We make specialist firefighting equipment and sell it through dealers, who train the crews and do the servicing.
Brigades need a battery-powered firefighting drone for high floors: it opens a window with a launched extinguishing cartridge, then sprays dry powder inside.

1. It carries 15 kg of extinguishing equipment, 4 kg of it powder under nitrogen at 12 bar, the pressure of our dealers' filling sets.
2. Without powder it weighs no more than 50 kg.
3. The powder leaves at least 3 m ahead of the rotors, so that the aircraft stays clear of wall and flames.
4. Fully loaded it flies for 12 minutes and lands with a fifth of its battery left.
5. If any one motor fails, it can still be landed.
6. The turning rotors fit in a 2.7 m circle. Packed, it fits between wheel arches 1.2 m apart. The crew packs and readies it without tools.
7. It takes our certified launcher, which may not be drilled: smooth barrel 64 mm across, 950 mm long, 4 kg, 12 V.
8. The powder tank has our M30 x 1.5 extinguisher neck, and comes off without tools.
9. A steadied zoom camera looks from 45 degrees up to straight down. The distance to the wall is measured up to 100 m.
10. With the outlet blocked at full pressure, nothing may be thrown out. The spray stops if power fails. Spray and launcher work only after the crew has armed them.
11. It works outdoors from 0 to 45 °C, sealed to IP65.
12. We expect 200 a year. It is a premium product: reliability comes before price, but tooling must pay at that number.
13. We machine, cut and weld metal. We can't lay up carbon fibre, but may buy it finished.

The designer's answer:

**Lift inside a 2.7 m circle**

With 4 kg of powder the aircraft takes off at about 54 kg. Four single rotors would be the simplest layout, but one dead motor then brings it down. Eight rotors side by side survive that, yet with 865 mm propellers just touching, their motors stand on a 2,260 mm circle and the whole spans 3.1 m. So I put two rotors on each of four arms, one above and one below, turning against each other. The motors stand on a 1,500 mm circle, the rotors span 2,365 mm, and neighbouring discs clear each other by 195 mm.

I estimate that the eight rotors lift 50 kg at 2,600 rpm and 3 N m each, and 100 kg at 3,800 rpm and 6 N m. At 54 kg, hover takes 3 x 54/50 = 3.2 N m, against a motor rated at 3.5 and good for 6 at its peak. If one motor stops, its partner can give 12.5 kg. I trim the opposite arm to the same and the other two carry 14.5 kg each, which makes 54. One motor is then at peak torque with nothing in reserve, and the others must also balance its twist, so the pilot must land at once. That leaves nothing to steer with, so the flight controller is set to stop the opposite arm's motor that turns against the dead one, too. Six motors then carry 54/6 = 9 kg each at 6 x 9/12.5 = 4.3 N m, and their twists cancel. Hover is under a tenth below the motor's rating and this is above it, so the windings' heat must be worked out before release.

Hover at 50 kg takes about 7.7 kW, and so 7.7 x (54/50)^1.5 = 8.6 kW loaded. Two 1,368 Wh packs in parallel give 2,736 Wh; four fifths of that lasts 15 minutes. Each pack has its own fuse, plug and leads. One alone would carry the loaded hover at 189 A, but at 205 A once it drains to 42 V, above its 200 A fuse. A climb could then blow it, so the flight controller is set to bar any climb as soon as a current sensor shows one pack gone, and the pilot brings the aircraft down. The fuse's time curve must cover that descent, or a larger one is needed.

**Arms that fold without unplugging**

Removable arms would pack smallest, but each holds six leads, and connectors for them would be opened at every packing. I hinge the arms downward instead. The leads stay whole: they run through two ways in the hinge and lie in loose turns in the tube.

Full thrust is 250 N at each pod. The hinge pin is 376 mm inboard, so the hinge sees 94 N m. The pin lies low in the block, and lift closes the stop faces above it. In flight the lock pin only keeps the arm from dropping. With the contact taken 19 mm above the pin, the force is 94,000/19 = 4.9 kN, or 49 MPa in the 8 mm pin in double shear. The arm is 36 x 1.5 mm tube in 7075. Where it leaves its socket, 304 mm from the rotor, it has 76,000/1,346 = 56 MPa.

The blades pivot between two 4 mm plates and lie back beside the folded arm. The packed aircraft is then about 1.05 m wide. Only friction holds the folded blades; there is no clip, so a strap must be added before release.

**Powder three metres ahead**

A fixed lance of this reach wouldn't go in the van. Four nested carbon tubes, 26, 21, 16 and 11 mm across, do, with three strokes of 1,145 mm. Drawn out, the nozzle is 3.7 m ahead of the rotor tips.

The trouble is the gas. On the 24 mm bore, 12 bar pushes the next tube out with 1.2 x 452 = 543 N, and over a full stroke that is 620 J, far more than any buffer between these tubes can take. A hose inside the lance would need over 3 m stored somewhere. So each stage gets a brake that the pressure itself sets: a soft polyurethane sleeve, fed through ports from the bore, swells against the tube round it. With friction taken as 0.3, the largest grips with 0.3 x 1.16 x π x 24 x 80 = 2,100 N. Push and grip both grow with pressure, so a blocked nozzle doesn't use up the margin. Without pressure the sleeve stands 0.25 mm clear, and the crew draws the lance by hand before take-off. A wire clip holds it when closed.

I estimate 0.14 m of sag at the drawn tip, which stays 0.2 m above the ground. The drawn lance puts about 10 N m on its two brackets, 220 mm apart, so 45 N on each; I allow 150 N for gusts. Drawing it out also moves the centre of mass about 16 mm forward, so the packs sit 10 mm aft, which takes back about 3 mm; the rotors trim the rest.

**What hangs underneath**

Seen from the front, the tank goes on the right, with launcher and lance on the left. Two spun steel shells, 250 mm across and 2 mm thick, hold about 8.5 litres. The belt has 1.2 x 124/2 = 74 MPa at 12 bar, and 112 at the relief valve's 18. The bought valve is closed without power, and no passage after it is under 9 mm until the 8 mm nozzle. One ball lock pin holds the tank. It comes off together with hose and lance, by that pin, two knobs and a plug.

The launcher is clamped in two split saddles, nose up by 9 degrees, and isn't drilled. Valve and launcher get current only through a key switch on the rear wall. The camera hangs at the front on rubber mounts, with three direct-drive motors.

For a hard landing I take 3 g on two of the four legs: 54 x 9.81 x 3/2 = 800 N each. At the upper socket's mouth the lever is 185 mm, so the 30 x 1.5 mm leg has 148,000/912 = 162 MPa. That is high, but below the 240 MPa yield of 6061-T6. The flange weld has 168,000/2,312 = 73 MPa, against about 105 for welded 6061.

**Making two hundred**

The body is two laser-cut plates 50 mm apart, with four walls and four milled corner blocks between them. All four walls are sawn from one extrusion, about 205 m a year, so I planned a simple die. Arms, legs and masts are sawn aluminium tube. Carbon would be lighter, but we can cut and drill aluminium ourselves. I buy carbon only for blades and lance.

Hinges, pods and motor parts are turned and milled. The canopy is vacuum-formed over one raised tool, so its skirt leans 3.5 degrees. Pod covers and gimbal arms have awkward shapes and are sintered in nylon without tools. Only the lamp lenses, 1,600 a year, get an injection mould. Stators, magnets, controllers, valve and launcher are bought.

Assembly starts on the belly plate: corner blocks, walls, arm roots, tank hanger and upper legs. The electronics come as a finished tray. Skids and arms follow, then the deck, packs, canopy and masts, then the payload, and the propellers last. A dealer changes a propeller with four screws. To reach the packs, he folds the masts outward and opens the canopy.

**Check against the brief**

- Payload: met by the sum of weights, 11 kg of equipment and 4 kg of powder.
- Mass without powder: about 50 kg by estimate, with no real margin. The first one must be weighed. The aluminium is what costs here; if it is over, plates and arms must be lightened.
- Reach: met, 3.7 m.
- Flight time: 15 minutes by calculation, to be tested.
- Motor failure: enough thrust by calculation, to be tested.
- Rotor circle and packed width: met, 2.37 m and about 1.05 m. Blades, arms and lance need no tools.
- Launcher: the fit is met, 64 mm saddles on the 64 mm barrel. The brief gives no recoil, so I must ask the buyer for it; the clamps' grip along the barrel is to be tested.
- Tank: M30 x 1.5 neck and removal by hand met.
- Camera and ranging: met, 60 degrees up to 110 down, and 100 m.
- Blocked outlet: to be tested. The grip is 3.9 times the push on the largest stage and about 3 on the smallest, but it rests on an assumed friction. Each lance is to be proved at 18 bar behind a guard. Shut-off and arming are met.
- IP65: to be tested for body, pods, camera and motors. The motors are open for cooling, and with only varnish on their windings they would miss it. So their coils and lead joints have a closed coat of resin, 0.2 mm thick and itself ordered as sealed to IP65. The air gaps between the coils stay open, 0.4 mm at the narrowest. The coat still hinders cooling, to be tested with the seal at 45 °C. It adds about 8 g a motor, 64 g in all, and five windows in the avionics tray take 68 g off the aluminium.
- Temperature: to be tested, flight time included, as packs give less at 0 °C.
- Cost: not costed. Whether die, canopy tool and lens mould pay at 200 a year needs quotes.
- Carbon: met, bought finished.

One more point stays open: the lance can't be drawn out in flight, so the aircraft takes off with nearly 5 m of it in place. The buyer has yet to say whether crews have room for that.

design.py (build123d, millimetres) builds the pieces and their assembly, and ends with product, the parts list, where each made piece names the folder of its shop programs. Its other words: bodies: what moves as one, the first standing still; joins: how the copies of a body hold; joints: a tree, each at 0 in the pose drawn; stops: copies that meet at the end of a range; springs: their two ends; cables: drawn only; order: each copy with the way it comes from, and how far; show: about six seconds of the product at work; yearly: how many are made in a year; spec: the ratings, loads, sizes and flows of such a product; drives: what moves each axis; tools: tool points with their payload; balances: it walks, flies, swims or balances. Part 1 of 5:

FILE: design.py
"""Coaxial eight-rotor firefighting drone with powder tank, telescopic lance, launcher and gimbal camera."""
import math
from functools import cache

from build123d import *


# ---- Threads: pitch and clearance hole
PITCH = {2.5: 0.45, 3: 0.5, 4: 0.7, 5: 0.8, 6: 1.0}
CLEAR = {2.5: 2.9, 3: 3.4, 4: 4.5, 5: 5.5, 6: 6.6}
G_HALF, G_HALF_PITCH = 20.955, 1.814  # G1/2, ISO 228
G_QUARTER, G_QUARTER_PITCH = 13.157, 1.337  # G1/4, ISO 228
BOND = 0.1  # play of a bonded tube in its socket

# ---- Centre frame
BELLY_Z, PLATE, WALL_H = 572, 3, 50
FLOOR_Z = BELLY_Z + PLATE
DECK_Z = FLOOR_Z + WALL_H + PLATE
ARM_Z = FLOOR_Z + WALL_H / 2
HALF, CORNER_R = 197, 234  # from the centre to the long and to the short faces of the octagon
WALL_HALF, WALL_WEB, WALL_FLANGE, WALL_LIP = 128, 4.5, 16, 4.5
RIBS, RIB_PITCH, RIB_DEPTH = 9, 5, 2
WALL_SCREWS, WALL_SCREW_IN = (-72, 0, 72), 11
CORNER_BACK = 197
CORNER_SCREWS = [(223, 31), (208, 19.5)]  # along and across the arm, on both sides
KEY_SCREW_R, CORNER_THREAD = 215, 12.5
SPACERS = [(110, 80), (80, 110)]  # in each quarter
TRAY_LIFT, TRAY, TRAY_REACH, TRAY_HALF, TRAY_WAIST = 7, 3, 172, 70, 135
TRAY_WINDOWS = [((0, -146), (84, 30)), ((56, 0), (40, 44)), ((-56, 0), (40, 44)), ((0, 47), (44, 28)), ((0, -47), (44, 28))]  # middle and size; they save the weight of the coils' coat
TRAY_Z = FLOOR_Z + TRAY_LIFT + TRAY
SPACER_L = WALL_H - TRAY_LIFT - TRAY
BELLY_SOCKETS, BELLY_VENT = [(140, -56), (-140, -56), (140, 56)], (-140, 56)  # sensors, launcher, valve
SWITCH_SEAT = 24  # the ribs are milled off under the arming switch, so that its seal closes
DECK_WINDOWS = [  # middle and size; with the packs out, every board, module, plug and fuse is reached through them
    ((62, 0), (100, 124)), ((-62, 0), (100, 124)), ((151, 0), (46, 92)), ((-151, 0), (46, 92)), ((0, -123), (124, 102)), ((0, 101), (124, 58))]

# ---- Electrics between the plates
BUS, BUS_GAP, BUS_BORE, BUS_STEM, BUS_POST, BUS_STEM_POST = 2, 10, 30, 30, 22, 69
BUS_Z = [TRAY_Z + BUS_GAP, TRAY_Z + 2 * BUS_GAP + BUS]  # minus, plus
PLUS_HALF, MINUS_HALF, MINUS_BAR = 44, (65, 30), (63, 75)
FUSE_SCREWS, FUSE_ACROSS, FUSE_T = (36, 66), 12, 1  # along and across each arm; MIDI fuses
MINUS_LUGS = [(56.5, 24.5), (44, 35.5)]  # along and across each arm, on its side toward the x axis
MAIN_PLUS, MAIN_MINUS, MAIN_Y, MAIN_PAD = 28, 48, 84, 9  # the screws for the packs' leads
ARM_LUG, MAIN_LUG = (10, 1, 6.5, 19), (14, 1.5, 10, 27)  # width, thickness, barrel, and reach from the hole
CLINCH = {4: (5.4, 7.9, 2), 5: (6.4, 8.7, 2), 6: (8.7, 11, 4)}  # hole, body and height of a self-clinching nut
SENSOR, SENSOR_Y = (20, 14, 38), 130
MODULES = {  # length, width, height, places (x, y, turn)
    "Positioning receiver": (62, 44, 14, [(-101, 0, 90)]),
    "Radio": (62, 42, 18, [(-148, 0, 90)]),
    "Converter 12 V": (60, 40, 20, [(150, 0, 90)]),
    "Converter 5 V": (40, 28, 12, [(98, 32, 90), (98, -32, 90)]),
    "Fuse block": (32, 24, 16, [(0, 118, 90)]),
}
EAR, EAR_T, PORT_IN, PORT_DEPTH = 5, 2, 7, 4
CONTROLLER, CONTROLLER_Y, GEL_H, GEL_PITCH = (80, 44, 17), -92, 5, (64, 30)
BOARD, BOARD_Y, BOARD_HOLES, BOARD_LIFT = (110, 46, 1.6), -146, (102, 38), 5
BOARD_PLUGS = {"supply": (40, 15), "arming": (20, 16), "signals": (2, 17), "sensors": (40, -16), "valve": (8, -17.5), "launcher": (-7, -17.5), "sight": (-38, -17),
               **{f"lamp {k + 1}": (x, 16) for k, x in enumerate((-27.5, -35, -42.5, -20))}}

# ---- Batteries
PACK, PAD, PACK_HANDLE = (120, 260, 95), 5, (104, 50, 8)
PACK_Y = 10  # the packs lie aft of the middle, against the weight of the drawn lance
STRAP_Y, STRAP_W, STRAP_T = 50, 25, 1.5
STRAP_X = PACK[0]
STOP_L, STOP_FOOT, STOP_H, STOP_T, STOP_HOLES, STOP_HOLE_OUT = 170, 20, 20, 2, (-72, 72), 14
BUMPER, BUMPER_Z = (STOP_L - 10, 13, 4), 12.5
STOP_Y = PACK[1] / 2 + BUMPER[2] - 0.5
POWER_SOCKETS, POWER_EARS, POWER_DEPTH = [(side * (MAIN_PLUS + MAIN_MINUS) / 2, 172) for side in (-1, 1)], 23, 32

# ---- Canopy, latch and hinges
GASKET, GASKET_W, GASKET_SQUEEZE = 4, 5.5, 1.3  # closed-cell EPDM sponge: about 100 N in all
RIM_Z = DECK_Z + GASKET - GASKET_SQUEEZE
SKIRT_H, SKIRT_LEAN, CANOPY_H, CANOPY_TOP_IN, CANOPY_WALL = 62, 3.5, 115, 63, 2.7
CANOPY_CORNER, CANOPY_EDGE, CANOPY_SHOULDER = 16, 10, 20
LATCH_W, LATCH_H, LATCH_FLOOR, LATCH_CHEEK, LATCH_PIVOT, LATCH_SPRING_Y = 35, 34, 4, 3, (16, 8), 27
KEEPER_W, KEEPER_OUT = 24, 9.5  # the deck's tab behind the rocker
HOOK_Y, HOOK_TIP, HOOK_SLOT, LATCH_TURN = -6.4, 7.1, 6, 9.5
LATCH_SCREWS = [(x, y) for x in (-30, 30) for y in (10, 29)]
LATCH_BASE_SCREWS = [(-8, 9), (8, 9)]
SPRING_D, SPRING_WIRE, SPRING_L, SPRING_FREE, SPRING_SEAT = 5, 0.5, 6, 9, 1.5
LATCH_PIN, ROCKER_UNDER, BACKING = 3, SPRING_L + LATCH_FLOOR - 2 * SPRING_SEAT, 3
LID_HINGE_X, LID_HINGE_HOLES, LID_HINGE_REACH, LID_PIN_H, LID_LEAF, LID_OPEN = 80, (-12, 12), 16, 5.5, 3.5, 105
LID_WALL_Z = 3 * RIB_PITCH  # the fixed leaves are screwed into the crest of a rib
LID_PIN_Z = ARM_Z + LID_WALL_Z + LID_HINGE_REACH

# ---- Masts
MAST_X, MAST_D, MAST_WALL, MAST_FOOT, MAST_TOP_Z = 217, 8, 1, 38, 860
MAST_RING, MAST_RING_T, MAST_BOSS, MAST_SCREWS = 34, 14, 18, (-12.5, 12.5)
MAST_WINDOWS, MAST_WINDOW_D = [(10.5, 5), (10.5, -5)], 6
MAST_STUD, MAST_STUD_DEPTH, MAST_BORE, MAST_SCREW_DEPTH = 6, 9, 5, 7
MAST_PIVOT, MAST_KNUCKLE = 26, 6  # the masts fold outward before the canopy opens
MAST_SEAT, MAST_BAND, MAST_KEY_Z, MAST_FLAT = HALF - RIB_DEPTH - MAST_X, MAST_RING_T + 0.4, 14, 2.5  # the bracket stands where the ribs are milled off; a set screw on a flat sets the way of the fold
COAX, COAX_BUSH, COAX_HOLES = 1.8, 6, [(0, 0), (-14, 0)]  # each lead has a bush of its own: the whip's behind the bracket, the mast's beside it
ANTENNA_D, ANTENNA_Z, ANTENNA_H, WHIP_L = 62, 866, 21, 108
SEAT_THREAD, SEAT_CORE, SEAT_RELIEF, SEAT_BORE, SEAT_D, SEAT_STUD = 10, 8.4, 2, 5, 24, 12  # M10 x 1 stud
SEAT_OUTLINE = [((MAST_D + BOND) / 2, -16), (6.5, -16), (7, -15.5), (7, -4), (SEAT_D / 2, -1), (SEAT_D / 2, 0), (SEAT_CORE / 2, 0), (SEAT_CORE / 2, SEAT_RELIEF),
                (SEAT_THREAD / 2, SEAT_RELIEF), (SEAT_THREAD / 2, SEAT_STUD - 0.8), (SEAT_CORE / 2, SEAT_STUD), (SEAT_BORE / 2, SEAT_STUD), (SEAT_BORE / 2, MAST_TOP_Z - ANTENNA_Z),
                ((MAST_D + BOND) / 2, MAST_TOP_Z - ANTENNA_Z)]

# ---- Arms; x runs outward from the hinge pin
ROTOR_R, HINGE_R, HINGE_DROP = 750, 374, 14
ARM_D, ARM_WALL = 36, 1.5
BLOCK_W, BLOCK_H, BLOCK_D = 46, 44, 61
KNUCKLE, TONGUE_W, TONGUE_TOP, SHOULDER_X = 8, 30, 14.8, -31
FORK_W, FORK_TOP, FORK_X, FORK_CORNER = 32.2, 16, -29, 4.5
CHEEK_WINDOW = (-20.5, 2, 10, 24)  # x, z, width, height
HINGE_PIN, BUSH_D, LOCK_X, LOCK_HOLE, LOCK_OUT, CROSS_PIN = 8, 10, -14, 6.1, 60, 4
HINGE_SEAT, CLIP_GROOVE, CLIP_T = 8.02, 6, 0.7  # reamed; the headed pin slides in, and an E-clip keeps it
DUCT_W, DUCT_Y, DUCT_ENDS, DUCT_EDGE = 8.4, 8.6, (1.2, 7.8), 0.8  # two cable ways through the hinge, with the lock pin in the solid web between them
DUCT_BALL, DUCT_SWEEP = 8, 60  # each way's floor curves round the hinge pin, so that the folded leads bend at three diameters
PARK_Z = -HINGE_DROP - LOCK_X  # with the arm folded, the lock pin goes through the fork's roof into this hole in the tongue's end
ARM_LEADS = {"plus": (4.5, 90), "minus": (4.5, 150), "signal": (3, 30), "lamp": (2.5, -30)}  # diameter, and degrees from the top of the tube
ROOT_SEAL_T, ROOT_SEAL_R, TWIST_R = 3, 8, 12
ROOT_END, ROOT_SEAT, ROOT_BORE, ROOT_BORE_END = CORNER_BACK - HINGE_R, CORNER_R - HINGE_R, 28, -32
ROOT_COLLAR, ROOT_COLLAR_END, ROOT_NECK = 44, ROOT_SEAT + 3, -72
ROOT_DIMPLE_X, ROOT_DIMPLE = -94, 0.8  # on both sides of the neck
ROOT_OUTLINE = [(ROOT_BORE / 2, ROOT_END), (17.2, ROOT_END), (17.97, ROOT_END + 0.8), (17.97, ROOT_SEAT), (ROOT_COLLAR / 2, ROOT_SEAT), (ROOT_COLLAR / 2, ROOT_COLLAR_END),
                (ARM_D / 2, ROOT_COLLAR_END), (ARM_D / 2, ROOT_NECK), (BLOCK_D / 2, -53), (BLOCK_D / 2, KNUCKLE), (0, KNUCKLE), (0, ROOT_BORE_END), (ROOT_BORE / 2, ROOT_BORE_END)]
TUBE_X, SOCKET_END, SOCKET_PIN_X = 14, 72, 48
ARM_BORE = (ARM_D + BOND) / 2
SOCKET_OUTLINE = [(0, FORK_X), (BLOCK_D / 2, FORK_X), (BLOCK_D / 2, 13), (20, 29), (20, SOCKET_END - 0.5), (19.5, SOCKET_END), (ARM_BORE + 0.5, SOCKET_END),
                  (ARM_BORE, SOCKET_END - 0.5), (ARM_BORE, TUBE_X), (0, TUBE_X)]

# ---- Pods; x runs outward from the rotor axis, z from the arm's axis
POD_D, POD_HALF, POD_BORE, POD_LAND, POD_FLAT, POD_SCREW_Z = 100, 26, 90, 17, 37.5, 21.5
SLEEVE_D, SLEEVE_SEAT, SLEEVE_WALL, SLEEVE_STOP, SLEEVE_END, SLEEVE_DUCT, SLEEVE_CIRCLE = 42, -47.5, 5, -58, -120, 18, 26
SLEEVE_BOLTS, SLEEVE_HOLE, SLEEVE_RELIEFS, RELIEF_L, SLIT, SLIT_END, SPOT_Z = (-100, -79), 6.1, (-111, -89), 14, 2, -70, 20.4
SLEEVE_OUTLINE = [(ARM_BORE + 0.5, SLEEVE_END), (SLEEVE_D / 2 - 0.5, SLEEVE_END), (SLEEVE_D / 2, SLEEVE_END + 0.5), (SLEEVE_D / 2, SLEEVE_SEAT - 0.5), (SLEEVE_D / 2 - 0.5, SLEEVE_SEAT),
                  (SLEEVE_DUCT / 2, SLEEVE_SEAT), (SLEEVE_DUCT / 2, SLEEVE_SEAT - SLEEVE_WALL), (17, SLEEVE_SEAT - SLEEVE_WALL), (17, SLEEVE_STOP), (ARM_BORE, SLEEVE_STOP), (ARM_BORE, SLEEVE_END + 0.5)]
ARM_L = ROTOR_R + SLEEVE_STOP - HINGE_R - TUBE_X
LAMP_X, LAMP_BOARD, LAMP_COVER_R, LAMP_COVER_W, LAMP_SCREW_Y, LAMP_SCREW_X = 46.5, (20, 42, 1), 53, 50, 15, 48.5
LAMP_LEAD = 10
POD_POWER_AT, POD_SIGNAL_AT = 2.5, 6.2  # where the leads pass the pod's grommet, which is slit to let them in
POD_LEADS = (*[(ARM_LEADS["plus"][0], x * POD_POWER_AT, y * POD_POWER_AT) for x in (1, -1) for y in (1, -1)],
             (ARM_LEADS["signal"][0], 0, POD_SIGNAL_AT), (ARM_LEADS["lamp"][0], 0, -POD_SIGNAL_AT))
LENS, LENS_X, LENS_Z, LENS_R, LENS_WALL = (38, 13), 49, 15.5, 56, 2
ESC, ESC_EARS = (36, 54, 12), 32
ESC_SOCKET, ESC_SOCKET_X, ESC_PLUG_L, ESC_PLUG_IN = (12, 22, 11), 6, 14, 8  # XT90
SIDE_COVER, SIDE_COVER_POINT, SIDE_COVER_T = (56, 36), 8, 1.5

# ---- Motors
MOTOR_FLOOR, MOTOR_RIM, VENTS, VENT_W = 30, 37, 30, 4
CARRIER_CIRCLE, CARRIER_THREAD, CARRIER_PILOT, PHASE_HOLE, PHASE_D = 44, 8, 30, (-34.5, 0), 12
PHASE_LEAD, PHASE_CIRCLE = 4.5, 6
PLATE_OUTLINE = [(CARRIER_PILOT / 2, POD_HALF), (41, POD_HALF), (41, POD_LAND + 0.5), (44.45, POD_LAND + 0.5), (44.95, POD_LAND + 1), (44.95, POD_HALF), (POD_D / 2, POD_HALF),
                 (POD_D / 2, 28), (44, 35), (44, MOTOR_RIM), (41, MOTOR_RIM), (41, MOTOR_FLOOR), (CARRIER_PILOT / 2, MOTOR_FLOOR)]
BEARING_BORE, BEARING_D, BEARING_W, BEARING_Z, SPACER_H = 12, 24, 6, 31, 15  # 6901, rubber-sealed, clearance C3
BEARING_SEAT, SHAFT_D = 24.02, 12.01  # H7 and m5; the outer rings slide in, and their retaining compound sets once the shaft's screw is tight
BEARING_FLOAT = 0.1  # the outer bearing stays off its shoulder, so that the pair is not locked endwise
UPPER_BEARING_Z = BEARING_Z + BEARING_W + SPACER_H
STATOR_BORE, STATOR_D, STATOR_Z, STATOR_H, SLOTS, POLES = 52, 76, 43, 20, 36, 42
COIL_COAT = 0.2  # closed resin on every coil; the air gaps between the coils stay open
CARRIER_TOP, CARRIER_GROOVE = STATOR_Z + STATOR_H, (15, 23.5, 43)
CARRIER_OUTLINE = [(12.5, 27), (14.45, 27), (14.95, 27.5), (14.95, MOTOR_FLOOR), (28, MOTOR_FLOOR), (28, STATOR_Z), (25.97, STATOR_Z), (25.97, CARRIER_TOP - 0.5), (25.47, CARRIER_TOP),
                   (12.5, CARRIER_TOP), (BEARING_SEAT / 2, CARRIER_TOP - 0.5), (BEARING_SEAT / 2, UPPER_BEARING_Z - BEARING_FLOAT), (10.5, UPPER_BEARING_Z - BEARING_FLOAT),
                   (10.5, BEARING_Z + BEARING_W), (BEARING_SEAT / 2, BEARING_Z + BEARING_W), (BEARING_SEAT / 2, 27.5)]
BELL_D, BELL_BORE, BELL_SEAT, BELL_Z, BELL_TOP, HUB_Z = 87, 84, 11.97, 38, 76, 81
BELL_ROOF, BELL_RECESS, SHAFT_SHOULDER = UPPER_BEARING_Z + BEARING_W + SPACER_H, 16.4, HUB_Z - 2
BELL_BOSS, BELL_LIP, BELL_SEAMS, SEAM_W, SEAM_DEPTH = 19, 40.5, (BELL_Z + 4, BELL_TOP - 8), 1, 0.3
VANES, VANE_T, VANE_H, VANE_CORNER, INLET_D, INLET_CIRCLE = 8, 3, 5, 4.2, 12, 52  # the fan in the bell's roof drives about 3 l/s through the stator and out at the vents
BELL_OUTLINE = [(BELL_BORE / 2 + 0.4, BELL_Z), (BELL_D / 2, BELL_Z), (BELL_D / 2, BELL_TOP - 1.5), (BELL_D / 2 - 1.5, BELL_TOP), (BELL_BOSS, BELL_TOP), (BELL_BOSS, HUB_Z),
                (BELL_RECESS / 2, HUB_Z), (BELL_RECESS / 2, SHAFT_SHOULDER), (BELL_SEAT / 2, SHAFT_SHOULDER), (BELL_SEAT / 2, BELL_ROOF), (BELL_BOSS + 1, BELL_ROOF),
                (BELL_BOSS + 1, BELL_ROOF - VANE_H), (BELL_LIP, BELL_ROOF - VANE_H), (BELL_LIP, CARRIER_TOP + 1), (BELL_BORE / 2, CARRIER_TOP + 1), (BELL_BORE / 2, BELL_Z + 0.4)]
SHAFT_END, SHAFT_THREAD = BEARING_Z + 0.2, 11
SHAFT_OUTLINE = [(0, SHAFT_END), (5.5, SHAFT_END), (SHAFT_D / 2, SHAFT_END + 0.5), (SHAFT_D / 2, SHAFT_SHOULDER), (8, SHAFT_SHOULDER), (8, HUB_Z - 0.2), (4.98, HUB_Z - 0.2),
                 (4.98, HUB_Z + 3), (4.48, HUB_Z + 3.5), (0, HUB_Z + 3.5)]
SPACER_OUTLINE = [(6.1, 0), (7.75, 0), (7.75, SPACER_H), (6.1, SPACER_H)]

# ---- Propellers, 34 x 12 inch: eight lift 50 kg at 2600 rpm and 3 N m, and 100 kg at 3800 rpm and 6 N m
HUB, CAP, HUB_CIRCLE, PIVOT_R, PIVOT_D, FRICTION_WASHER = 4, 4, 26, 28, 6, 1
HUB_PILOT, PIVOT_HOLE, CAP_HOLE = 10, PIVOT_D + 0.05, 8  # the hub's screws pass through the cap, so that a propeller comes off in one
NUT_WASHER = 2  # lifts the nut clear of the pivot screw's undercut
ROOT_T, ROOT_HALF, ROOT_L, BLADE_LAND = 6.6, 14.5, 15, 1.0  # a blade pulls 2.8 kN at 3800 rpm: 22 MPa across its eye
SECTION_CHORD, SECTION_CAMBER = 0.44, 0.78  # where a section's centre lies; all centres are in the plane of the eye, so that the pull bends nothing
BLADE_Z = HUB_Z + HUB + FRICTION_WASHER + ROOT_T / 2
CAP_Z = BLADE_Z + ROOT_T / 2 + FRICTION_WASHER
BLADE_ROWS = [  # from the pivot: span, leading edge, trailing edge, pitch angle, thickness, camber, bend of the winglet
    (14, 13.5, -13.5, 0, 6.2, 0, 0), (39, 29, -26, 17, 6.6, 1.2, 0), (64, 36, -34, 17, 6.6, 2.2, 0), (89, 36, -35, 16, 6.2, 2.4, 0), (114, 34, -35, 15, 5.8, 2.4, 0),
    (139, 32, -34, 14, 5.4, 2.2, 0), (164, 30.5, -32.5, 13, 5, 2, 0), (189, 29, -31, 12.1, 4.6, 1.8, 0), (214, 27.5, -29.5, 11.2, 4.2, 1.7, 0), (239, 26, -28, 10.3, 3.9, 1.6, 0),
    (264, 24.5, -26.5, 9.5, 3.6, 1.4, 0), (289, 23, -25, 8.7, 3.2, 1.2, 0), (314, 21.5, -23.5, 8.1, 2.9, 1.1, 0), (339, 20, -22, 7.5, 2.6, 0.9, 0), (364, 18.5, -20.5, 7, 2.4, 0.8, 0),
    (389, 17, -19, 6.5, 2.2, 0.7, 0)]
WINGLET_ROWS = [BLADE_ROWS[-1], (394, 10, -19, 6.5, 2.3, 0.5, 1.2), (399, 0, -19, 6.5, 2.6, 0.2, 4.8), (404, -10, -19, 6.5, 2.8, 0, 10.5)]

# ---- Landing gear; s runs up the leg from the skid's axis
SKID_X, SKID_Z, SKID_D, SKID_HALF, LEG_Y, SPLAY = 359, 20, 30, 287, 110, 21
LEG_D, LEG_WALL, FITTING_D, FITTING_WALL = 30, 1.5, 36, 2.9
FLANGE_T, FLANGE_X, FLANGE_Y, FLANGE_BOLTS = 6, (124, 186), (78, 142), [(134, 86), (170, 86)]
LEG_TOP = (BELLY_Z - FLANGE_T - SKID_Z) / math.cos(math.radians(SPLAY))
SLEEVE_S, LEG_PIN_S, UPPER_LEG_END, JOINT_S, THUMB_S, LOWER_LEG_S, TEE_S, TEE_L = 517, 545, 578, 410, 384, 19, 54, 64
SPIGOT_BORE, SPIGOT_FLOOR, SPIGOT_THREAD = 22, -14, 18
SPIGOT_OUTLINE = [(0, -42), (12.55, -42), (13.35, -41.2), (13.35, -1), (LEG_D / 2, -1), (LEG_D / 2, 1), (13.4, 1), (13.4, 34.2), (12.6, 35), (SPIGOT_BORE / 2, 35),
                  (SPIGOT_BORE / 2, SPIGOT_FLOOR), (0, SPIGOT_FLOOR)]
SKID_CAP_L, SKID_CAP_END, SKID_CAP_RIBS = 42, 5, 12
RAIL_Z, RAIL_H, RAIL_T, RAIL_EYE = 445, 8, 12, 9
CLAMP_D, CLAMP_H, CLAMP_LUG, CLAMP_EAR, CLAMP_SCREW_Y = 38, 18, 25, 29, 23.5
RAIL_S = (RAIL_Z - SKID_Z) / math.cos(math.radians(SPLAY))
RAIL_X = SKID_X - RAIL_S * math.sin(math.radians(SPLAY))
RAIL_Y = LEG_Y + CLAMP_LUG + RAIL_T / 2
RAIL_UNDER = RAIL_Z - RAIL_H / 2

# ---- Powder tank and valve; heights from the tank's middle
TANK_X, TANK_Z, TANK_R, TANK_HALF, TANK_WALL = 85, 372, 125, 108, 2
TANK_KNUCKLE, TANK_FLAT, TANK_STRAIGHT, TANK_HOLE = 42, 28, 48, 36
NECK_THREAD, NECK_PITCH, NECK_Z = 30, 1.5, -126  # M30 x 1.5 extinguisher neck
NECK_OUTLINE = [(16.2, NECK_Z + 0.8), (16.6, NECK_Z), (21, NECK_Z), (21.5, NECK_Z + 0.5), (21.5, -114), (26, -110), (26, -TANK_HALF), (17.9, -TANK_HALF), (17.9, -105), (NECK_THREAD / 2, -105),
                (NECK_THREAD / 2, NECK_Z + 4), (16.2, NECK_Z + 4)]
PORT_Z, PORT_FLAT, PORT_THREAD, PORTS, HANGER_PIN_Z = 122, 23, 10, (90, 180, 270), 156  # M10 x 1 ports
HEAD_BORE, HEAD_ROOF, HEAD_D, STEM_D, STEM_TOP, PORT_SEAT = 24, 128, 50, 15.8, 170, 16
HEAD_OUTLINE = [(HEAD_BORE / 2, 105), (17.9, 105), (17.9, TANK_HALF), (HEAD_D / 2, TANK_HALF), (HEAD_D / 2, 131), (HEAD_D / 2 - 1, 132), (STEM_D / 2, 132), (STEM_D / 2, STEM_TOP - 1),
                (STEM_D / 2 - 1, STEM_TOP), (0, STEM_TOP), (0, HEAD_ROOF), (HEAD_BORE / 2, HEAD_ROOF)]
HANGER_TOP, HANGER_CIRCLE = BELLY_Z - TANK_Z, 42
HANGER_D, HANGER_FLANGE, HANGER_MOUTH, HANGER_ROOF = 24.5, 7, 140, STEM_TOP + 0.1  # lifted to the roof, the stem has its hole in line with the hanger's
PEG_D, PEG_L, PEG_Z, PEG_DEPTH, PEG_SLOT, PEG_LEAD, STEM_SINK = 4, 12, 146, 8, 4.2, 2.5, 8  # a peg at the stem's back finds the hanger's one slot
BACKING_RING, BACKING_D, BACKING_ARC = (1.5, 12), 2 * (TANK_R - TANK_WALL), 358  # an open ring, sprung into the shells: it aligns them and backs their weld
HANGER_OUTLINE = [(8.5, HANGER_MOUTH), (HANGER_D / 2 - 1, HANGER_MOUTH), (HANGER_D / 2, HANGER_MOUTH + 1), (HANGER_D / 2, HANGER_TOP - HANGER_FLANGE - 2), (HANGER_D / 2 + 2, HANGER_TOP - HANGER_FLANGE),
                  (27, HANGER_TOP - HANGER_FLANGE), (27, HANGER_TOP), (0, HANGER_TOP), (0, HANGER_ROOF), (8, HANGER_ROOF), (8, HANGER_MOUTH + 0.5)]
VALVE, VALVE_TOP, VALVE_BORE, ADAPTER_HEX, ADAPTER_H = 43, -146, 12, 38, 14
VALVE_Z = VALVE_TOP - VALVE / 2
PLUNGER_D, PLUNGER, PLUNGER_STROKE = 14, (-34, 8), 14  # its ends when the valve is shut
SEAL_GROOVE, SEAL_TOP, HALF_RELIEF, HALF_END = 27.6, NECK_Z + 4.5, 18.2, VALVE_TOP + 3
ADAPTER_OUTLINE = [(VALVE_BORE / 2, VALVE_TOP - 10), (9.3, VALVE_TOP - 10), (G_HALF / 2, VALVE_TOP - 8.8), (G_HALF / 2, HALF_END), (HALF_RELIEF / 2, HALF_END),
                   (HALF_RELIEF / 2, NECK_Z - ADAPTER_H), (19.5, NECK_Z - ADAPTER_H), (21.5, NECK_Z - ADAPTER_H + 1.2), (21.5, NECK_Z), (SEAL_GROOVE / 2, NECK_Z), (SEAL_GROOVE / 2, SEAL_TOP),
                   (NECK_THREAD / 2, SEAL_TOP), (NECK_THREAD / 2, NECK_Z + 17), (14, NECK_Z + 18), (12, NECK_Z + 18), (VALVE_BORE / 2, NECK_Z + 6)]
ELBOW_D, ELBOW_WALL, ELBOW_TOP, ELBOW_DROP, ELBOW_R, ELBOW_RUN, FERRULE_L = 12, 1, -203, 31, 24, 22, 26
HOSE_D, HOSE_BORE, HOSE_LEAN = 14, 10, 25
HOSE_WAY = [(-32, 20, 130), (-135, 188, 240)]

# ---- Lance; s runs forward from the rear end of the outer tube
LANCE_X, LANCE_Z, LANCE_REAR, LANCE_L, STROKE = -185, 340, 170, 1350, 1145
LANCE_D, LANCE_WALL, GUIDE_L, PISTON_L, PISTON_HEAD, LANCE_PLAY = (26, 21, 16, 11), 1, (70, 55, 40), 12, 12, 0.2
GUIDE_NOSE, GUIDE_GROOVE, STOP_WIRE = 10, 5, 1.6  # each nose has a groove: the outermost for the clip, the others for a stop ring
CLIP_WIRE, CLIP_SLOT, CLIP_GAP, CLIP_NOSE, CLIP_OUT = 1.8, 2, 23.2, 27, 30  # the clip holds the closed lance against 850 N
WIPER_S, SEAL_S, SEAL_W, SEAL_DEPTH = (-10, -7), -4, 2, 1.25  # a felt ring sweeps the powder ahead of each O-ring
BRAKE_L, BRAKE_CUFF, BRAKE_GAP = (100, 80, 60), 10, 0.25  # a soft sleeve ahead of each piston, which the lance's own pressure blows out against the next tube
BRAKE_PORTS, BRAKE_PORT_D, FILTER_L = (8, 6, 4), 2.5, 8  # the ports that feed it lie behind the next piston, even with the lance closed
FILTER_S = PISTON_L + BRAKE_CUFF
BUFFER_L = 10  # the buffers are stretched 0.5 over their tubes, and bear on the brake sleeves' front cuffs
NOZZLE_BORE, NOZZLE_CONE, NOZZLE_TIP, NOZZLE_SEAT, NOZZLE_SCREW_S, NOZZLE_COLLAR, NOZZLE_SKIRT = 8, 3, 48, 28, 10, 29, 23
LANCE_FRONT = [LANCE_L + (GUIDE_NOSE - GUIDE_GROOVE + STOP_WIRE / 2) * k for k in range(3)]
NOZZLE_S = LANCE_FRONT[2] + GUIDE_NOSE
LANCE_FRONT += [NOZZLE_S + NOZZLE_SEAT]
LANCE_BACK = [0] + [LANCE_FRONT[k] - GUIDE_L[k] - STROKE - BUFFER_L - BRAKE_L[k] - PISTON_L for k in range(3)]
NOZZLE_MOUTH, NOZZLE_STEP, CLIP_S = (LANCE_L - NOZZLE_S + s for s in (0.5, GUIDE_NOSE + 0.5, GUIDE_GROOVE))
NOZZLE_SOCKET = CLIP_NOSE + LANCE_PLAY
NOZZLE_OUTLINE = [(NOZZLE_SOCKET / 2 + 0.4, NOZZLE_MOUTH), (NOZZLE_COLLAR / 2, NOZZLE_MOUTH), (NOZZLE_COLLAR / 2, NOZZLE_STEP + 1.5), (LANCE_D[0] / 2, NOZZLE_STEP + 4.5), (LANCE_D[0] / 2, NOZZLE_CONE),
                  (5.5, NOZZLE_TIP), (NOZZLE_BORE / 2, NOZZLE_TIP), (NOZZLE_BORE / 2, NOZZLE_SEAT), ((LANCE_D[3] + BOND) / 2, NOZZLE_SEAT), ((LANCE_D[3] + BOND) / 2, 0), (NOZZLE_SKIRT / 2, 0),
                  (NOZZLE_SKIRT / 2, NOZZLE_STEP), (NOZZLE_SOCKET / 2, NOZZLE_STEP), (NOZZLE_SOCKET / 2, NOZZLE_MOUTH + 0.4)]
BREECH_D, BREECH_BACK, BREECH_BORE, BREECH_THREAD, BREECH_THREAD_END = 30, -20, LANCE_D[0] - 2 * LANCE_WALL, 27, -10  # M27 x 1
BREECH_OUTLINE = [(BREECH_THREAD / 2, BREECH_BACK), (BREECH_D / 2, BREECH_BACK), (BREECH_D / 2, 24.5), (14.5, 25), ((LANCE_D[0] + BOND) / 2, 25), ((LANCE_D[0] + BOND) / 2, 0),
                  (BREECH_BORE / 2, 0), (BREECH_BORE / 2, -6.5), (13, -8), (13, BREECH_THREAD_END), (BREECH_THREAD / 2, BREECH_THREAD_END)]
PLUG_BACK, PLUG_FLATS, PLUG_RELIEF, PLUG_THREAD, PLUG_NOSE, PLUG_PORT, SWIVEL_S = -26, 27, 25.4, (-18, -10.5), (BREECH_BORE - BOND) / 2, -14, -40
PLUG_OUTLINE = [(G_QUARTER / 2, PLUG_BACK), (BREECH_D / 2 - 1, PLUG_BACK), (BREECH_D / 2, PLUG_BACK + 1), (BREECH_D / 2, BREECH_BACK), (PLUG_RELIEF / 2, BREECH_BACK),
                (PLUG_RELIEF / 2, PLUG_THREAD[0]), (BREECH_THREAD / 2, PLUG_THREAD[0]), (BREECH_THREAD / 2, PLUG_THREAD[1] - 0.8), (PLUG_RELIEF / 2, PLUG_THREAD[1]), (PLUG_NOSE, PLUG_THREAD[1]),
                (PLUG_NOSE, SEAL_S - SEAL_W / 2), (BREECH_BORE / 2 - SEAL_DEPTH, SEAL_S - SEAL_W / 2), (BREECH_BORE / 2 - SEAL_DEPTH, SEAL_S + SEAL_W / 2), (PLUG_NOSE, SEAL_S + SEAL_W / 2),
                (PLUG_NOSE, -1.5), (PLUG_NOSE - 0.5, -1), (5.9, -1), (5.9, PLUG_PORT), (G_QUARTER / 2, PLUG_PORT)]
COLLAR_H, COLLAR_LUG, BRACKET_T, BRACKET_KEY, BRACKET_BOSS = 16, 28, 12, 2, 27
RING_D, RING_HALF, RING_GROOVE_D, RING_GROOVE_HALF = 30, 12, 28, 3  # the thumb screws bear in these grooves, never on the thin tube
RING_OUTLINE = [(r, side * s) for side in (1, -1) for r, s in [((LANCE_D[0] + BOND) / 2, RING_HALF), (RING_D / 2 - 0.8, RING_HALF),
                (RING_D / 2, RING_HALF - 0.8), (RING_D / 2, RING_GROOVE_HALF), (RING_GROOVE_D / 2, RING_GROOVE_HALF)][::side]]

# ---- Launcher and its cradle; s runs back from the muzzle
MUZZLE, LAUNCHER_PITCH, LAUNCHER_D, LAUNCHER_L = (-100, -495, 423), 9, 64, 950
SIGHT_S, SIGHT_UP = 157, 116
SADDLES, SADDLE_W, SADDLE_T, SADDLE_SCREW_X, SADDLE_KNOB_UP = (300, 560), 96, 20, 42.5, 19  # the rear thumb screws come out between the tank and the lance's bracket
SADDLE_GAP, SADDLE_THREAD = 0.5, 11  # each half stays short of the bore's middle, so that the strap clamps
CRADLE_T, CRADLE_FLANGE, CRADLE_SCREW_OUT = 3, 24, 17
CRADLE_X = [MUZZLE[0] - SADDLE_W / 2, MUZZLE[0] + SADDLE_W / 2 + CRADLE_T]

# ---- Ranging head and gimbal
PAN_X, PAN_Y, CAMERA_Z = 51, -245, 323
SENSOR_PLATE, SENSOR_SCREWS, RANGER, RANGER_Y, RANGER_SCREWS = 3, (-30, 30), (80, 60, 42), -10, (-28, 28)
DAMPERS, DAMPER_D, DAMPER_H = [(x, y) for x in (-51, 51) for y in (-30, 30)], 14, 18
SPIDER_T, SPIDER_RISE, SPIDER_TOP, SPIDER_HALF, SPIDER_W, SPIDER_BORE = 2, 14, 21, 60, 76, 8
SPIDER_Z = RAIL_UNDER - SENSOR_PLATE - DAMPER_H - SPIDER_T
GIMBAL_D, GIMBAL_L, GIMBAL_CIRCLE, GIMBAL_BORE, GIMBAL_SEAT = 30, 22, 16, 6, 3
PAN_TOP = SPIDER_Z + SPIDER_RISE - CAMERA_Z
YOKE_BACK, ROLL_Y, PAN_ARM_T, YOKE_END = 49, 57, 10, 10
CAMERA, CAMERA_CORNER, CAMERA_X, CAMERA_FRONT, CAMERA_BACK, CAMERA_WALL, LID_SCREW_Z = 60, 11, 11, -44, 33, 2.5, 25.5
TILT_X = CAMERA_X - CAMERA / 2


# ---- Features that many pieces share; each works on the part that is being built
def turned(outline, about=Axis.Z, mode=Mode.ADD):
    """Revolves a closed outline of (radius, length) points."""
    with BuildSketch(Plane.XZ) as section:
        Polygon(*(outline if about == Axis.Z else [(x, r) for r, x in outline]), align=None)
    revolve(section.sketch, about, mode=mode)


def rod(at, along, d, length, mode=Mode.ADD):
    with Locations(Plane(at, z_dir=along)):
        Cylinder(d / 2, length, align=(Align.CENTER, Align.CENTER, Align.MIN), mode=mode)


def hole(at, along, d, depth):
    rod(at, along, d, depth, Mode.SUBTRACT)


def drilled(at, along, d, depth):
    """A blind hole, with the drill's point."""
    hole(at, along, d, depth)
    with Locations(Plane(Vector(at) + Vector(along) * depth, z_dir=along)):
        Cone(d / 2, 0, 0.3 * d, align=(Align.CENTER, Align.CENTER, Align.MIN), mode=Mode.SUBTRACT)


def tapped(at, along, m, depth):
    """A blind thread, with its tapping hole two pitches deeper."""
    hole(at, along, m, depth)
    drilled(at, along, m - PITCH[m], depth + 2 * PITCH[m])


def sunk(at, along, m, depth):
    """A clearance hole with the countersink for an ISO 10642 head."""
    hole(at, along, CLEAR[m], depth)
    with Locations(Plane(at, z_dir=along)):
        Cone(1.15 * m, 0, 1.15 * m, align=(Align.CENTER, Align.CENTER, Align.MIN), mode=Mode.SUBTRACT)


def block(xs, ys, zs, mode=Mode.ADD):
    with Locations((min(xs), min(ys), min(zs))):
        Box(*(abs(b - a) for a, b in (xs, ys, zs)), align=Align.MIN, mode=mode)


def circles(points, d):
    with Locations(*points):
        Circle(d / 2, mode=Mode.SUBTRACT)


def polar(r, angle):
    return r * math.cos(math.radians(angle)), r * math.sin(math.radians(angle))


def ring_of(d, count=4, start=45):
    return [polar(d / 2, start + 360 * k / count) for k in range(count)]


def quartered(points):
    """The points, turned into all four quarters."""
    return [q for x, y in points for q in ((x, y), (-y, x), (-x, -y), (y, -x))]


def mirrored(points):
    return [(sx * x, sy * y) for x, y in points for sx in (1, -1) for sy in (1, -1)]


def on_diagonal(along, across):
    return (along - across) / math.sqrt(2), (along + across) / math.sqrt(2)


def octagon(inset, corner):
    """The body's outline, drawn in by inset."""
    with BuildSketch() as plan:
        Rectangle(2 * (HALF - inset), 2 * (HALF - inset))
        Rectangle(2 * (CORNER_R - inset), 2 * (CORNER_R - inset), rotation=45, mode=Mode.INTERSECT)
        if corner:
            fillet(plan.vertices(), corner)
    return plan.sketch


def bent_strip(line, t, radius):
    """The section of a bent sheet: line is its middle, radius the inside of each bend."""
    with BuildSketch() as section:
        with BuildLine():
            FilletPolyline(*line, radius=radius + t / 2)
        trace(line_width=t)
    return section.sketch


def tube(d, wall, start, end):
    turned([(d / 2 - wall, start), (d / 2, start), (d / 2, end), (d / 2 - wall, end)])


def hexagon(flats, start, end, mode=Mode.ADD):
    with BuildSketch(Plane.XY.offset(start)) as outline:
        RegularPolygon(flats / 2, 6, major_radius=False)
    extrude(outline.sketch, end - start, mode=mode)


X, Y, Z = Vector(1, 0, 0), Vector(0, 1, 0), Vector(0, 0, 1)
WALL_HOLES = quartered([(x, HALF - WALL_SCREW_IN) for x in WALL_SCREWS])
CORNER_HOLES = [(r, side * t) for r, t in CORNER_SCREWS for side in (1, -1)]
PLATE_CORNER_HOLES = quartered([on_diagonal(*p) for p in CORNER_HOLES])
KEY_POINTS = ring_of(2 * KEY_SCREW_R)
STOP_SCREWS = [(x, PACK_Y + y) for x, y in mirrored([(STOP_HOLES[1], STOP_Y + STOP_HOLE_OUT)])]
STRAP_SLOTS = [(x, PACK_Y + y) for x, y in mirrored([(STRAP_X + 2, STRAP_Y)])]
POWER_SCREWS = [(x + side * POWER_EARS, y) for x, y in POWER_SOCKETS for side in (1, -1)]
HANGER_SCREWS = [(TANK_X + x, y) for x, y in ring_of(HANGER_CIRCLE)]
BUS_POSTS = [*mirrored([(BUS_POST, BUS_POST)]), (0, BUS_STEM_POST)]
FUSE_POINTS, FUSE_POSTS = (quartered([on_diagonal(along, side * FUSE_ACROSS) for side in (-1, 1)]) for along in FUSE_SCREWS)
MINUS_SIDES = (-1, 1, -1, 1)
MINUS_POINTS = [quartered([on_diagonal(along, side * across)])[k] for k, side in enumerate(MINUS_SIDES) for along, across in MINUS_LUGS]
MAIN_POINTS = [[(side * x, MAIN_Y) for side in (-1, 1)] for x in (MAIN_MINUS, MAIN_PLUS)]
SENSOR_POINTS = [(x, SENSOR_Y) for x, _ in MAIN_POINTS[1]]
BOARD_POSTS = [(x, BOARD_Y + y) for x, y in mirrored([(BOARD_HOLES[0] / 2, BOARD_HOLES[1] / 2)])]
MODULE_SCREWS = [(x + dx, y + dy) for length, _, _, places in MODULES.values() for x, y, turn in places for dx, dy in ring_of(length + 2 * EAR, 2, turn)]
MODULE_SCREWS += [(x, y + side * (SENSOR[1] / 2 + EAR)) for x, y in SENSOR_POINTS for side in (1, -1)]
FLANGE_SCREWS = [on_diagonal(r, -t) for r, t in CORNER_SCREWS]
RAIL_TAPS = [x - CRADLE_SCREW_OUT for x in CRADLE_X] + [PAN_X + x for x in SENSOR_SCREWS]
GIMBAL_HOLES = ring_of(GIMBAL_CIRCLE, 3, 90)
PHASE_LEADS = tuple((PHASE_LEAD, x, y) for x, y in ring_of(PHASE_CIRCLE, 3, 0))
COAX_LEADS = ((COAX, 0, 0),)


# Plates, walls, corner blocks and mast brackets are bedded on a film of sealant, as are the camera's lid and the screws through walls and canopy; it isn't drawn
@cache
def make_belly_plate():
    with BuildPart() as plate:
        with BuildSketch():
            add(octagon(0, 6))
            circles(WALL_HOLES, CLEAR[3])
            circles(PLATE_CORNER_HOLES + mirrored(FLANGE_BOLTS), CLEAR[5])
            circles(quartered(SPACERS) + KEY_POINTS + HANGER_SCREWS, CLEAR[4])
            circles([*BELLY_SOCKETS, BELLY_VENT], 12.3)
        extrude(amount=PLATE)
    return plate.part


def deck_windows():
    for middle, size in DECK_WINDOWS:
        with Locations(middle):
            RectangleRounded(*size, 8, mode=Mode.SUBTRACT)


@cache
def make_deck_plate():
    with BuildPart() as plate:
        with BuildSketch():
            add(octagon(0, 6))
            with Locations((0, -HALF)):
                RectangleRounded(KEEPER_W, 2 * KEEPER_OUT, 2)
            circles(WALL_HOLES, CLEAR[3])
            circles(PLATE_CORNER_HOLES, CLEAR[5])
            circles(quartered(SPACERS) + KEY_POINTS, CLEAR[4])
            circles(STOP_SCREWS + POWER_SCREWS, 3)
            with Locations(*POWER_SOCKETS):
                RectangleRounded(35, 17, 3, mode=Mode.SUBTRACT)
            with Locations(*STRAP_SLOTS):
                SlotOverall(STRAP_W + 5, 4, rotation=90, mode=Mode.SUBTRACT)
            deck_windows()
        extrude(amount=PLATE)
    return plate.part


def wall_section():
    """The ribbed extrusion as (y, z); the crests lie on y = 0 and the flanges point to -y."""
    top, first = WALL_H / 2, -(RIBS - 0.5) * RIB_PITCH / 2
    ribs = [p for k in range(RIBS) for z in [first + k * RIB_PITCH] for p in ((-RIB_DEPTH, z), (0, z), (0, z + RIB_PITCH / 2), (-RIB_DEPTH, z + RIB_PITCH / 2))]
    back = [(-RIB_DEPTH, top), (-WALL_FLANGE, top), (-WALL_FLANGE, top - WALL_LIP), (-WALL_WEB - 1, top - WALL_LIP), (-WALL_WEB, top - WALL_LIP - 1)]
    return ribs + back + [(y, -z) for y, z in back[::-1]]


WALL_CROSS_HOLES = {  # x, z, diameter
    "front": [],
    "side": [(0, z, CLEAR[3]) for z in MAST_SCREWS] + [(x, z, COAX_BUSH) for x, z in COAX_HOLES],
    "rear": [(side * LID_HINGE_X + x, LID_WALL_Z, 3) for side in (1, -1) for x in LID_HINGE_HOLES] + [(0, 0, 16.2)],
}

@cache
def make_wall(kind):
    with BuildPart() as wall:
        with BuildSketch(Plane.YZ):
            Polygon(*wall_section(), align=None)
        extrude(amount=WALL_HALF, both=True)
        for x in WALL_SCREWS:
            hole((x, -WALL_SCREW_IN, -WALL_H / 2), Z, 3, WALL_H)
        for x, z, d in WALL_CROSS_HOLES[kind]:
            hole((x, 0, z), -Y, d, WALL_WEB)
        if kind == "side":
            block((-MAST_BAND / 2, MAST_BAND / 2), (0, -RIB_DEPTH), (-WALL_H, WALL_H), Mode.SUBTRACT)
        if kind == "rear":
            hole((0, 0, 0), -Y, SWITCH_SEAT, RIB_DEPTH)
    return wall.part


def make_front_wall():
    return make_wall("front")


def make_side_wall():
    return make_wall("side")


def make_rear_wall():
    return make_wall("rear")


@cache
def make_corner_block():
    """Its outer face lies on x = 0."""
    flat, back = CORNER_R * math.sqrt(2) - HALF, CORNER_BACK * math.sqrt(2) - WALL_HALF
    side = [on_diagonal(x, -y) for x, y in ((flat, HALF), (WALL_HALF, HALF), (WALL_HALF, back))]
    side = [(along - CORNER_R, abs(across)) for along, across in side]
    with BuildPart() as corner:
        with BuildSketch():
            Polygon(*side, *[(x, -y) for x, y in side[::-1]], align=None)
        extrude(amount=WALL_H / 2, both=True)
        turned([(0, 0), (ARM_D / 2 + 0.5, 0), (ARM_D / 2, -0.5), (ARM_D / 2, CORNER_BACK - CORNER_R), (0, CORNER_BACK - CORNER_R)], Axis.X, Mode.SUBTRACT)
        hole((KEY_SCREW_R - CORNER_R, 0, -WALL_H / 2), Z, CLEAR[4], WALL_H)
        for r, t in CORNER_HOLES:
            for way in (1, -1):
                tapped((r - CORNER_R, t, way * WALL_H / 2), Z * -way, 5, CORNER_THREAD)
    return corner.part


@cache
def make_avionics_tray():
    with BuildPart() as tray:
        with BuildSketch() as plan:
            quarter = [(TRAY_REACH, TRAY_HALF), (TRAY_WAIST, TRAY_HALF), (TRAY_HALF, TRAY_WAIST), (TRAY_HALF, TRAY_REACH)]
            Polygon(*[quartered([p])[k] for k in range(4) for p in quarter], align=None)
            fillet(plan.vertices(), 6)
            circles(quartered(SPACERS), CLEAR[4])
            circles(MODULE_SCREWS + BUS_POSTS + BOARD_POSTS, 3)
            circles(FUSE_POSTS, 5)
            circles([*BELLY_SOCKETS, BELLY_VENT], 20)
            circles(ring_of(190), 30)
            circles([(0, 0)], 44)
            with Locations((0, 157)):
                SlotOverall(110, 14, mode=Mode.SUBTRACT)
            for middle, size in TRAY_WINDOWS:
                with Locations(middle):
                    RectangleRounded(*size, 6, mode=Mode.SUBTRACT)
        extrude(amount=TRAY)
    return tray.part


@cache
def make_plus_plate():
    """It carries the inner ends of the eight fuses, and the packs' plus lugs."""
    with BuildPart() as plate:
        with BuildSketch() as plan:
            RegularPolygon(PLUS_HALF, 8, major_radius=False, rotation=22.5)
            Rectangle(BUS_STEM, MAIN_Y, align=(Align.CENTER, Align.MIN))
            with Locations((0, MAIN_Y)):
                Rectangle(2 * (MAIN_PLUS + MAIN_PAD), 2 * MAIN_PAD)
            fillet(plan.vertices(), 2)
            circles([(0, 0)], BUS_BORE)
            circles(FUSE_POINTS, CLINCH[5][0])
            circles(MAIN_POINTS[1], CLINCH[6][0])
            circles(BUS_POSTS, CLEAR[3])
        extrude(amount=BUS)
    return plate.part


@cache
def make_minus_plate():
    """All its screws lie clear of the plus plate and the fuses above it."""
    (x, y), (near, far), outer, inner = MINUS_HALF, MINUS_BAR, MAIN_MINUS + MAIN_PAD, MAIN_MINUS - MAIN_PAD
    half = [(x, -y), (x, y), (BUS_STEM / 2, y), (BUS_STEM / 2, near), (inner + 6, near), (outer, far), (outer, MAIN_Y + MAIN_PAD), (inner, MAIN_Y + MAIN_PAD), (inner, far)]
    with BuildPart() as plate:
        with BuildSketch() as plan:
            Polygon(*half, *[(-x, y) for x, y in half[::-1]], align=None)
            fillet(plan.vertices(), 2)
            circles([(0, 0)], BUS_BORE)
            circles(MINUS_POINTS, CLINCH[4][0])
            circles(MAIN_POINTS[0], CLINCH[6][0])
            circles(BUS_POSTS, CLEAR[3])
        extrude(amount=BUS)
    return plate.part


@cache
def make_payload_board():
    with BuildPart() as board:
        with BuildSketch():
            Rectangle(*BOARD[:2])
            circles(mirrored([(BOARD_HOLES[0] / 2, BOARD_HOLES[1] / 2)]), 3.2)
        extrude(amount=BOARD[2])
    return board.part


@cache
def make_battery_pad():
    with BuildPart() as pad:
        with BuildSketch():
            with Locations((0, PACK_Y)):
                RectangleRounded(2 * STRAP_X - 2, PACK[1] - 4, 6)
            circles(quartered(SPACERS), 9)
            deck_windows()
        extrude(amount=PAD)
    return pad.part


@cache
def make_battery_bumper():
    with BuildPart() as bumper:
        with BuildSketch():
            RectangleRounded(*BUMPER[:2], 2)
        extrude(amount=BUMPER[2])
    return bumper.part


STOP_LINE = [(STOP_FOOT, STOP_T / 2), (STOP_T / 2, STOP_T / 2), (STOP_T / 2, STOP_H)]


@cache
def make_battery_stop():
    with BuildPart() as stop:
        with BuildSketch(Plane.YZ):
            add(bent_strip(STOP_LINE, STOP_T, STOP_T))
        extrude(amount=STOP_L / 2, both=True)
        for x in STOP_HOLES:
            hole((x, STOP_HOLE_OUT, 0), Z, CLEAR[3], STOP_T)
    return stop.part


# ---- Canopy
SKIRT_IN = SKIRT_H * math.tan(math.radians(SKIRT_LEAN))
LATCH_FACE = Pos(0, -HALF, 0) * Rot(90 - SKIRT_LEAN, 0, 0)  # on the canopy: y up the skirt, z outward
REAR_FACE = Rot(0, 0, 180) * LATCH_FACE
CANOPY_HOLES = [LATCH_FACE * Pos(x, y) for x, y in LATCH_SCREWS + LATCH_BASE_SCREWS] + [
    REAR_FACE * Pos(side * LID_HINGE_X + x, LID_PIN_Z - RIM_Z + LID_HINGE_REACH - LID_PIN_H * math.sin(math.radians(SKIRT_LEAN)))
    for side in (1, -1) for x in LID_HINGE_HOLES]


@cache
def canopy_body(wall=0, below=0):
    """The canopy as a solid, or with a wall the room in it; below carries the skirt on under the rim."""
    slope = math.atan2(CANOPY_H - SKIRT_H, CANOPY_TOP_IN - SKIRT_IN)
    lean = math.radians(90 - SKIRT_LEAN)
    shoulder = wall * math.sin((lean + slope) / 2) / math.cos((lean - slope) / 2), wall * math.cos((lean + slope) / 2) / math.cos((lean - slope) / 2)
    rows = [(wall / math.sin(lean) - below / math.tan(lean), -below), (SKIRT_IN + shoulder[0], SKIRT_H - shoulder[1]), (CANOPY_TOP_IN + wall * math.tan(slope / 2), CANOPY_H - wall)]
    with BuildPart() as body:
        for k, half in enumerate((HALF, CORNER_R) * 2):
            with BuildSketch(Plane.XZ.rotated((0, 0, 45 * k))) as side:
                Polygon(*[(half - inset, z) for inset, z in rows], *[(inset - half, z) for inset, z in rows[::-1]], align=None)
                fillet(side.vertices().group_by(Axis.Y)[1], CANOPY_SHOULDER - wall)
            extrude(amount=2 * HALF, both=True, mode=Mode.INTERSECT if k else Mode.ADD)
        fillet(body.edges().filter_by(lambda e: abs((e @ 0).Z - (e @ 1).Z) > 1), CANOPY_CORNER - wall)
        fillet(body.edges().filter_by(lambda e: e.bounding_box().size.Z < 0.01 and e.center().Z > CANOPY_H - 10), CANOPY_EDGE - wall)
    return body.part


@cache
def make_canopy():
    with BuildPart() as canopy:
        add(canopy_body())
        add(canopy_body(CANOPY_WALL), mode=Mode.SUBTRACT)
        for at in CANOPY_HOLES:
            hole(at.position + at.z_axis.direction, -at.z_axis.direction, CLEAR[3], 6)
    return canopy.part


@cache
def make_canopy_gasket():
    with BuildPart() as gasket:
        with BuildSketch():
            add(octagon(0, 12))
            add(octagon(GASKET_W, 10), mode=Mode.SUBTRACT)
        extrude(amount=GASKET)
    return gasket.part


@cache
def make_latch_base():
    inner, (pivot_y, pivot_z) = LATCH_W / 2 - LATCH_CHEEK, LATCH_PIVOT
    with BuildPart() as base:
        block((-LATCH_W / 2, LATCH_W / 2), (1, LATCH_H), (0, pivot_z + 3.5))
        fillet(base.edges().filter_by(Axis.Z), 2)
        block((-inner, inner), (0, LATCH_H), (LATCH_FLOOR, 20), Mode.SUBTRACT)
        hole((-LATCH_W / 2, pivot_y, pivot_z), X, LATCH_PIN, LATCH_W)
        hole((0, LATCH_SPRING_Y, LATCH_FLOOR), -Z, SPRING_D + 1, SPRING_SEAT)
        for x, y in LATCH_BASE_SCREWS:
            hole((x, y, 0), Z, 3, LATCH_FLOOR)
    return base.part


@cache
def make_latch_rocker():
    """Its hook lies 0.2 mm under the deck's tab, just outside the pivot, so that a pull on the canopy draws it shut.
    A push on the upper end swings it clear; the ramp lets the canopy snap shut, and the heel stops the rocker while the canopy is open."""
    half, under, heel, belly = LATCH_W / 2 - LATCH_CHEEK - 0.2, ROCKER_UNDER, LATCH_FLOOR + 0.4, LATCH_FLOOR + 1
    with BuildPart() as rocker:
        with BuildSketch(Plane.YZ) as side:
            Polygon((LATCH_H - 1, under), (LATCH_H - 1, 12), (28, 14), (19, 14), (17, 13), (-9.5, 13), (-11.5, 11.3), (-7.3, HOOK_TIP), (HOOK_Y, HOOK_TIP), (HOOK_Y, KEEPER_OUT),
                    (HOOK_Y + HOOK_SLOT, KEEPER_OUT), (HOOK_Y + HOOK_SLOT, heel), (4, heel), (6, belly), (19, belly), (23, under), align=None)
            fillet(side.vertices().filter_by(lambda v: round(v.X, 1) in (6, 17, 23)), 3.2)
            circles([LATCH_PIVOT], LATCH_PIN + 0.2)
        extrude(amount=half, both=True)
        hole((0, LATCH_SPRING_Y, under), Z, SPRING_D + 1, SPRING_SEAT)
    return rocker.part


@cache
def make_latch_spring():
    with BuildPart() as spring:
        tube(SPRING_D, SPRING_WIRE, 0, SPRING_L)
    return spring.part


@cache
def make_latch_backing():
    with BuildPart() as plate:
        with BuildSketch():
            with Locations((0, 19.5)):
                RectangleRounded(72, 31, 4)
            circles(LATCH_SCREWS, 3)
            circles(LATCH_BASE_SCREWS, CLEAR[3])
        extrude(amount=BACKING)
    return plate.part


@cache
def make_hinge_backing():
    with BuildPart() as plate:
        with BuildSketch():
            RectangleRounded(40, 16, 4)
            circles([(x, 0) for x in LID_HINGE_HOLES], 3)
        extrude(amount=BACKING)
    return plate.part


# ---- Masts
@cache
def make_mast_bracket():
    foot = MAST_SEAT
    with BuildPart() as bracket:
        with BuildSketch(Plane.XZ) as side:
            Circle(MAST_RING / 2)
            with Locations((foot, 0)):
                Rectangle(MAST_RING_T / 2 - foot, 2 * MAST_BOSS, align=(Align.MIN, Align.CENTER))
            fillet(side.vertices().filter_by(lambda v: v.X > 1 and 1 < abs(v.Y) < MAST_BOSS - 1), 3.2)
            circles(MAST_WINDOWS, MAST_WINDOW_D)
        extrude(amount=MAST_RING_T / 2, both=True)
        drilled((0, 0, -MAST_BOSS), Z, MAST_BORE, MAST_BOSS + 3)
        hole((0, 0, -MAST_BOSS), Z, MAST_STUD, MAST_STUD_DEPTH)
        drilled((0, 0, MAST_BOSS), -Z, MAST_STUD + 0.05, MAST_STUD_DEPTH)
        hole((0, 0, MAST_KEY_Z), Y, 3, MAST_RING_T)
        hole((foot, 0, 0), X, MAST_BORE, -foot)
        for z in MAST_SCREWS:
            tapped((foot, 0, z), X, 3, MAST_SCREW_DEPTH)
    return bracket.part


@cache
def make_mast():
    with BuildPart() as mast:
        tube(MAST_D, MAST_WALL, 0, MAST_TOP_Z - ARM_Z - MAST_FOOT)
    return mast.part


@cache
def make_antenna_seat():
    with BuildPart() as seat:
        turned(SEAT_OUTLINE)
    return seat.part


# ---- Arms
def duct_section(x):
    with BuildSketch(Plane.YZ.offset(x)) as section:
        with Locations(*[(side * DUCT_Y, sum(DUCT_ENDS) / 2) for side in (1, -1)]):
            SlotCenterToCenter(DUCT_ENDS[1] - DUCT_ENDS[0], DUCT_W, rotation=90)
    return section.sketch


def duct_mouths(part, x):
    """The edges where the cable ways open in the face at x."""
    faces = part.faces().filter_by(Plane.YZ).filter_by(lambda face: abs(face.center().X - x) < 0.01)
    return [edge for face in faces for wire in face.inner_wires() for edge in wire.edges()]
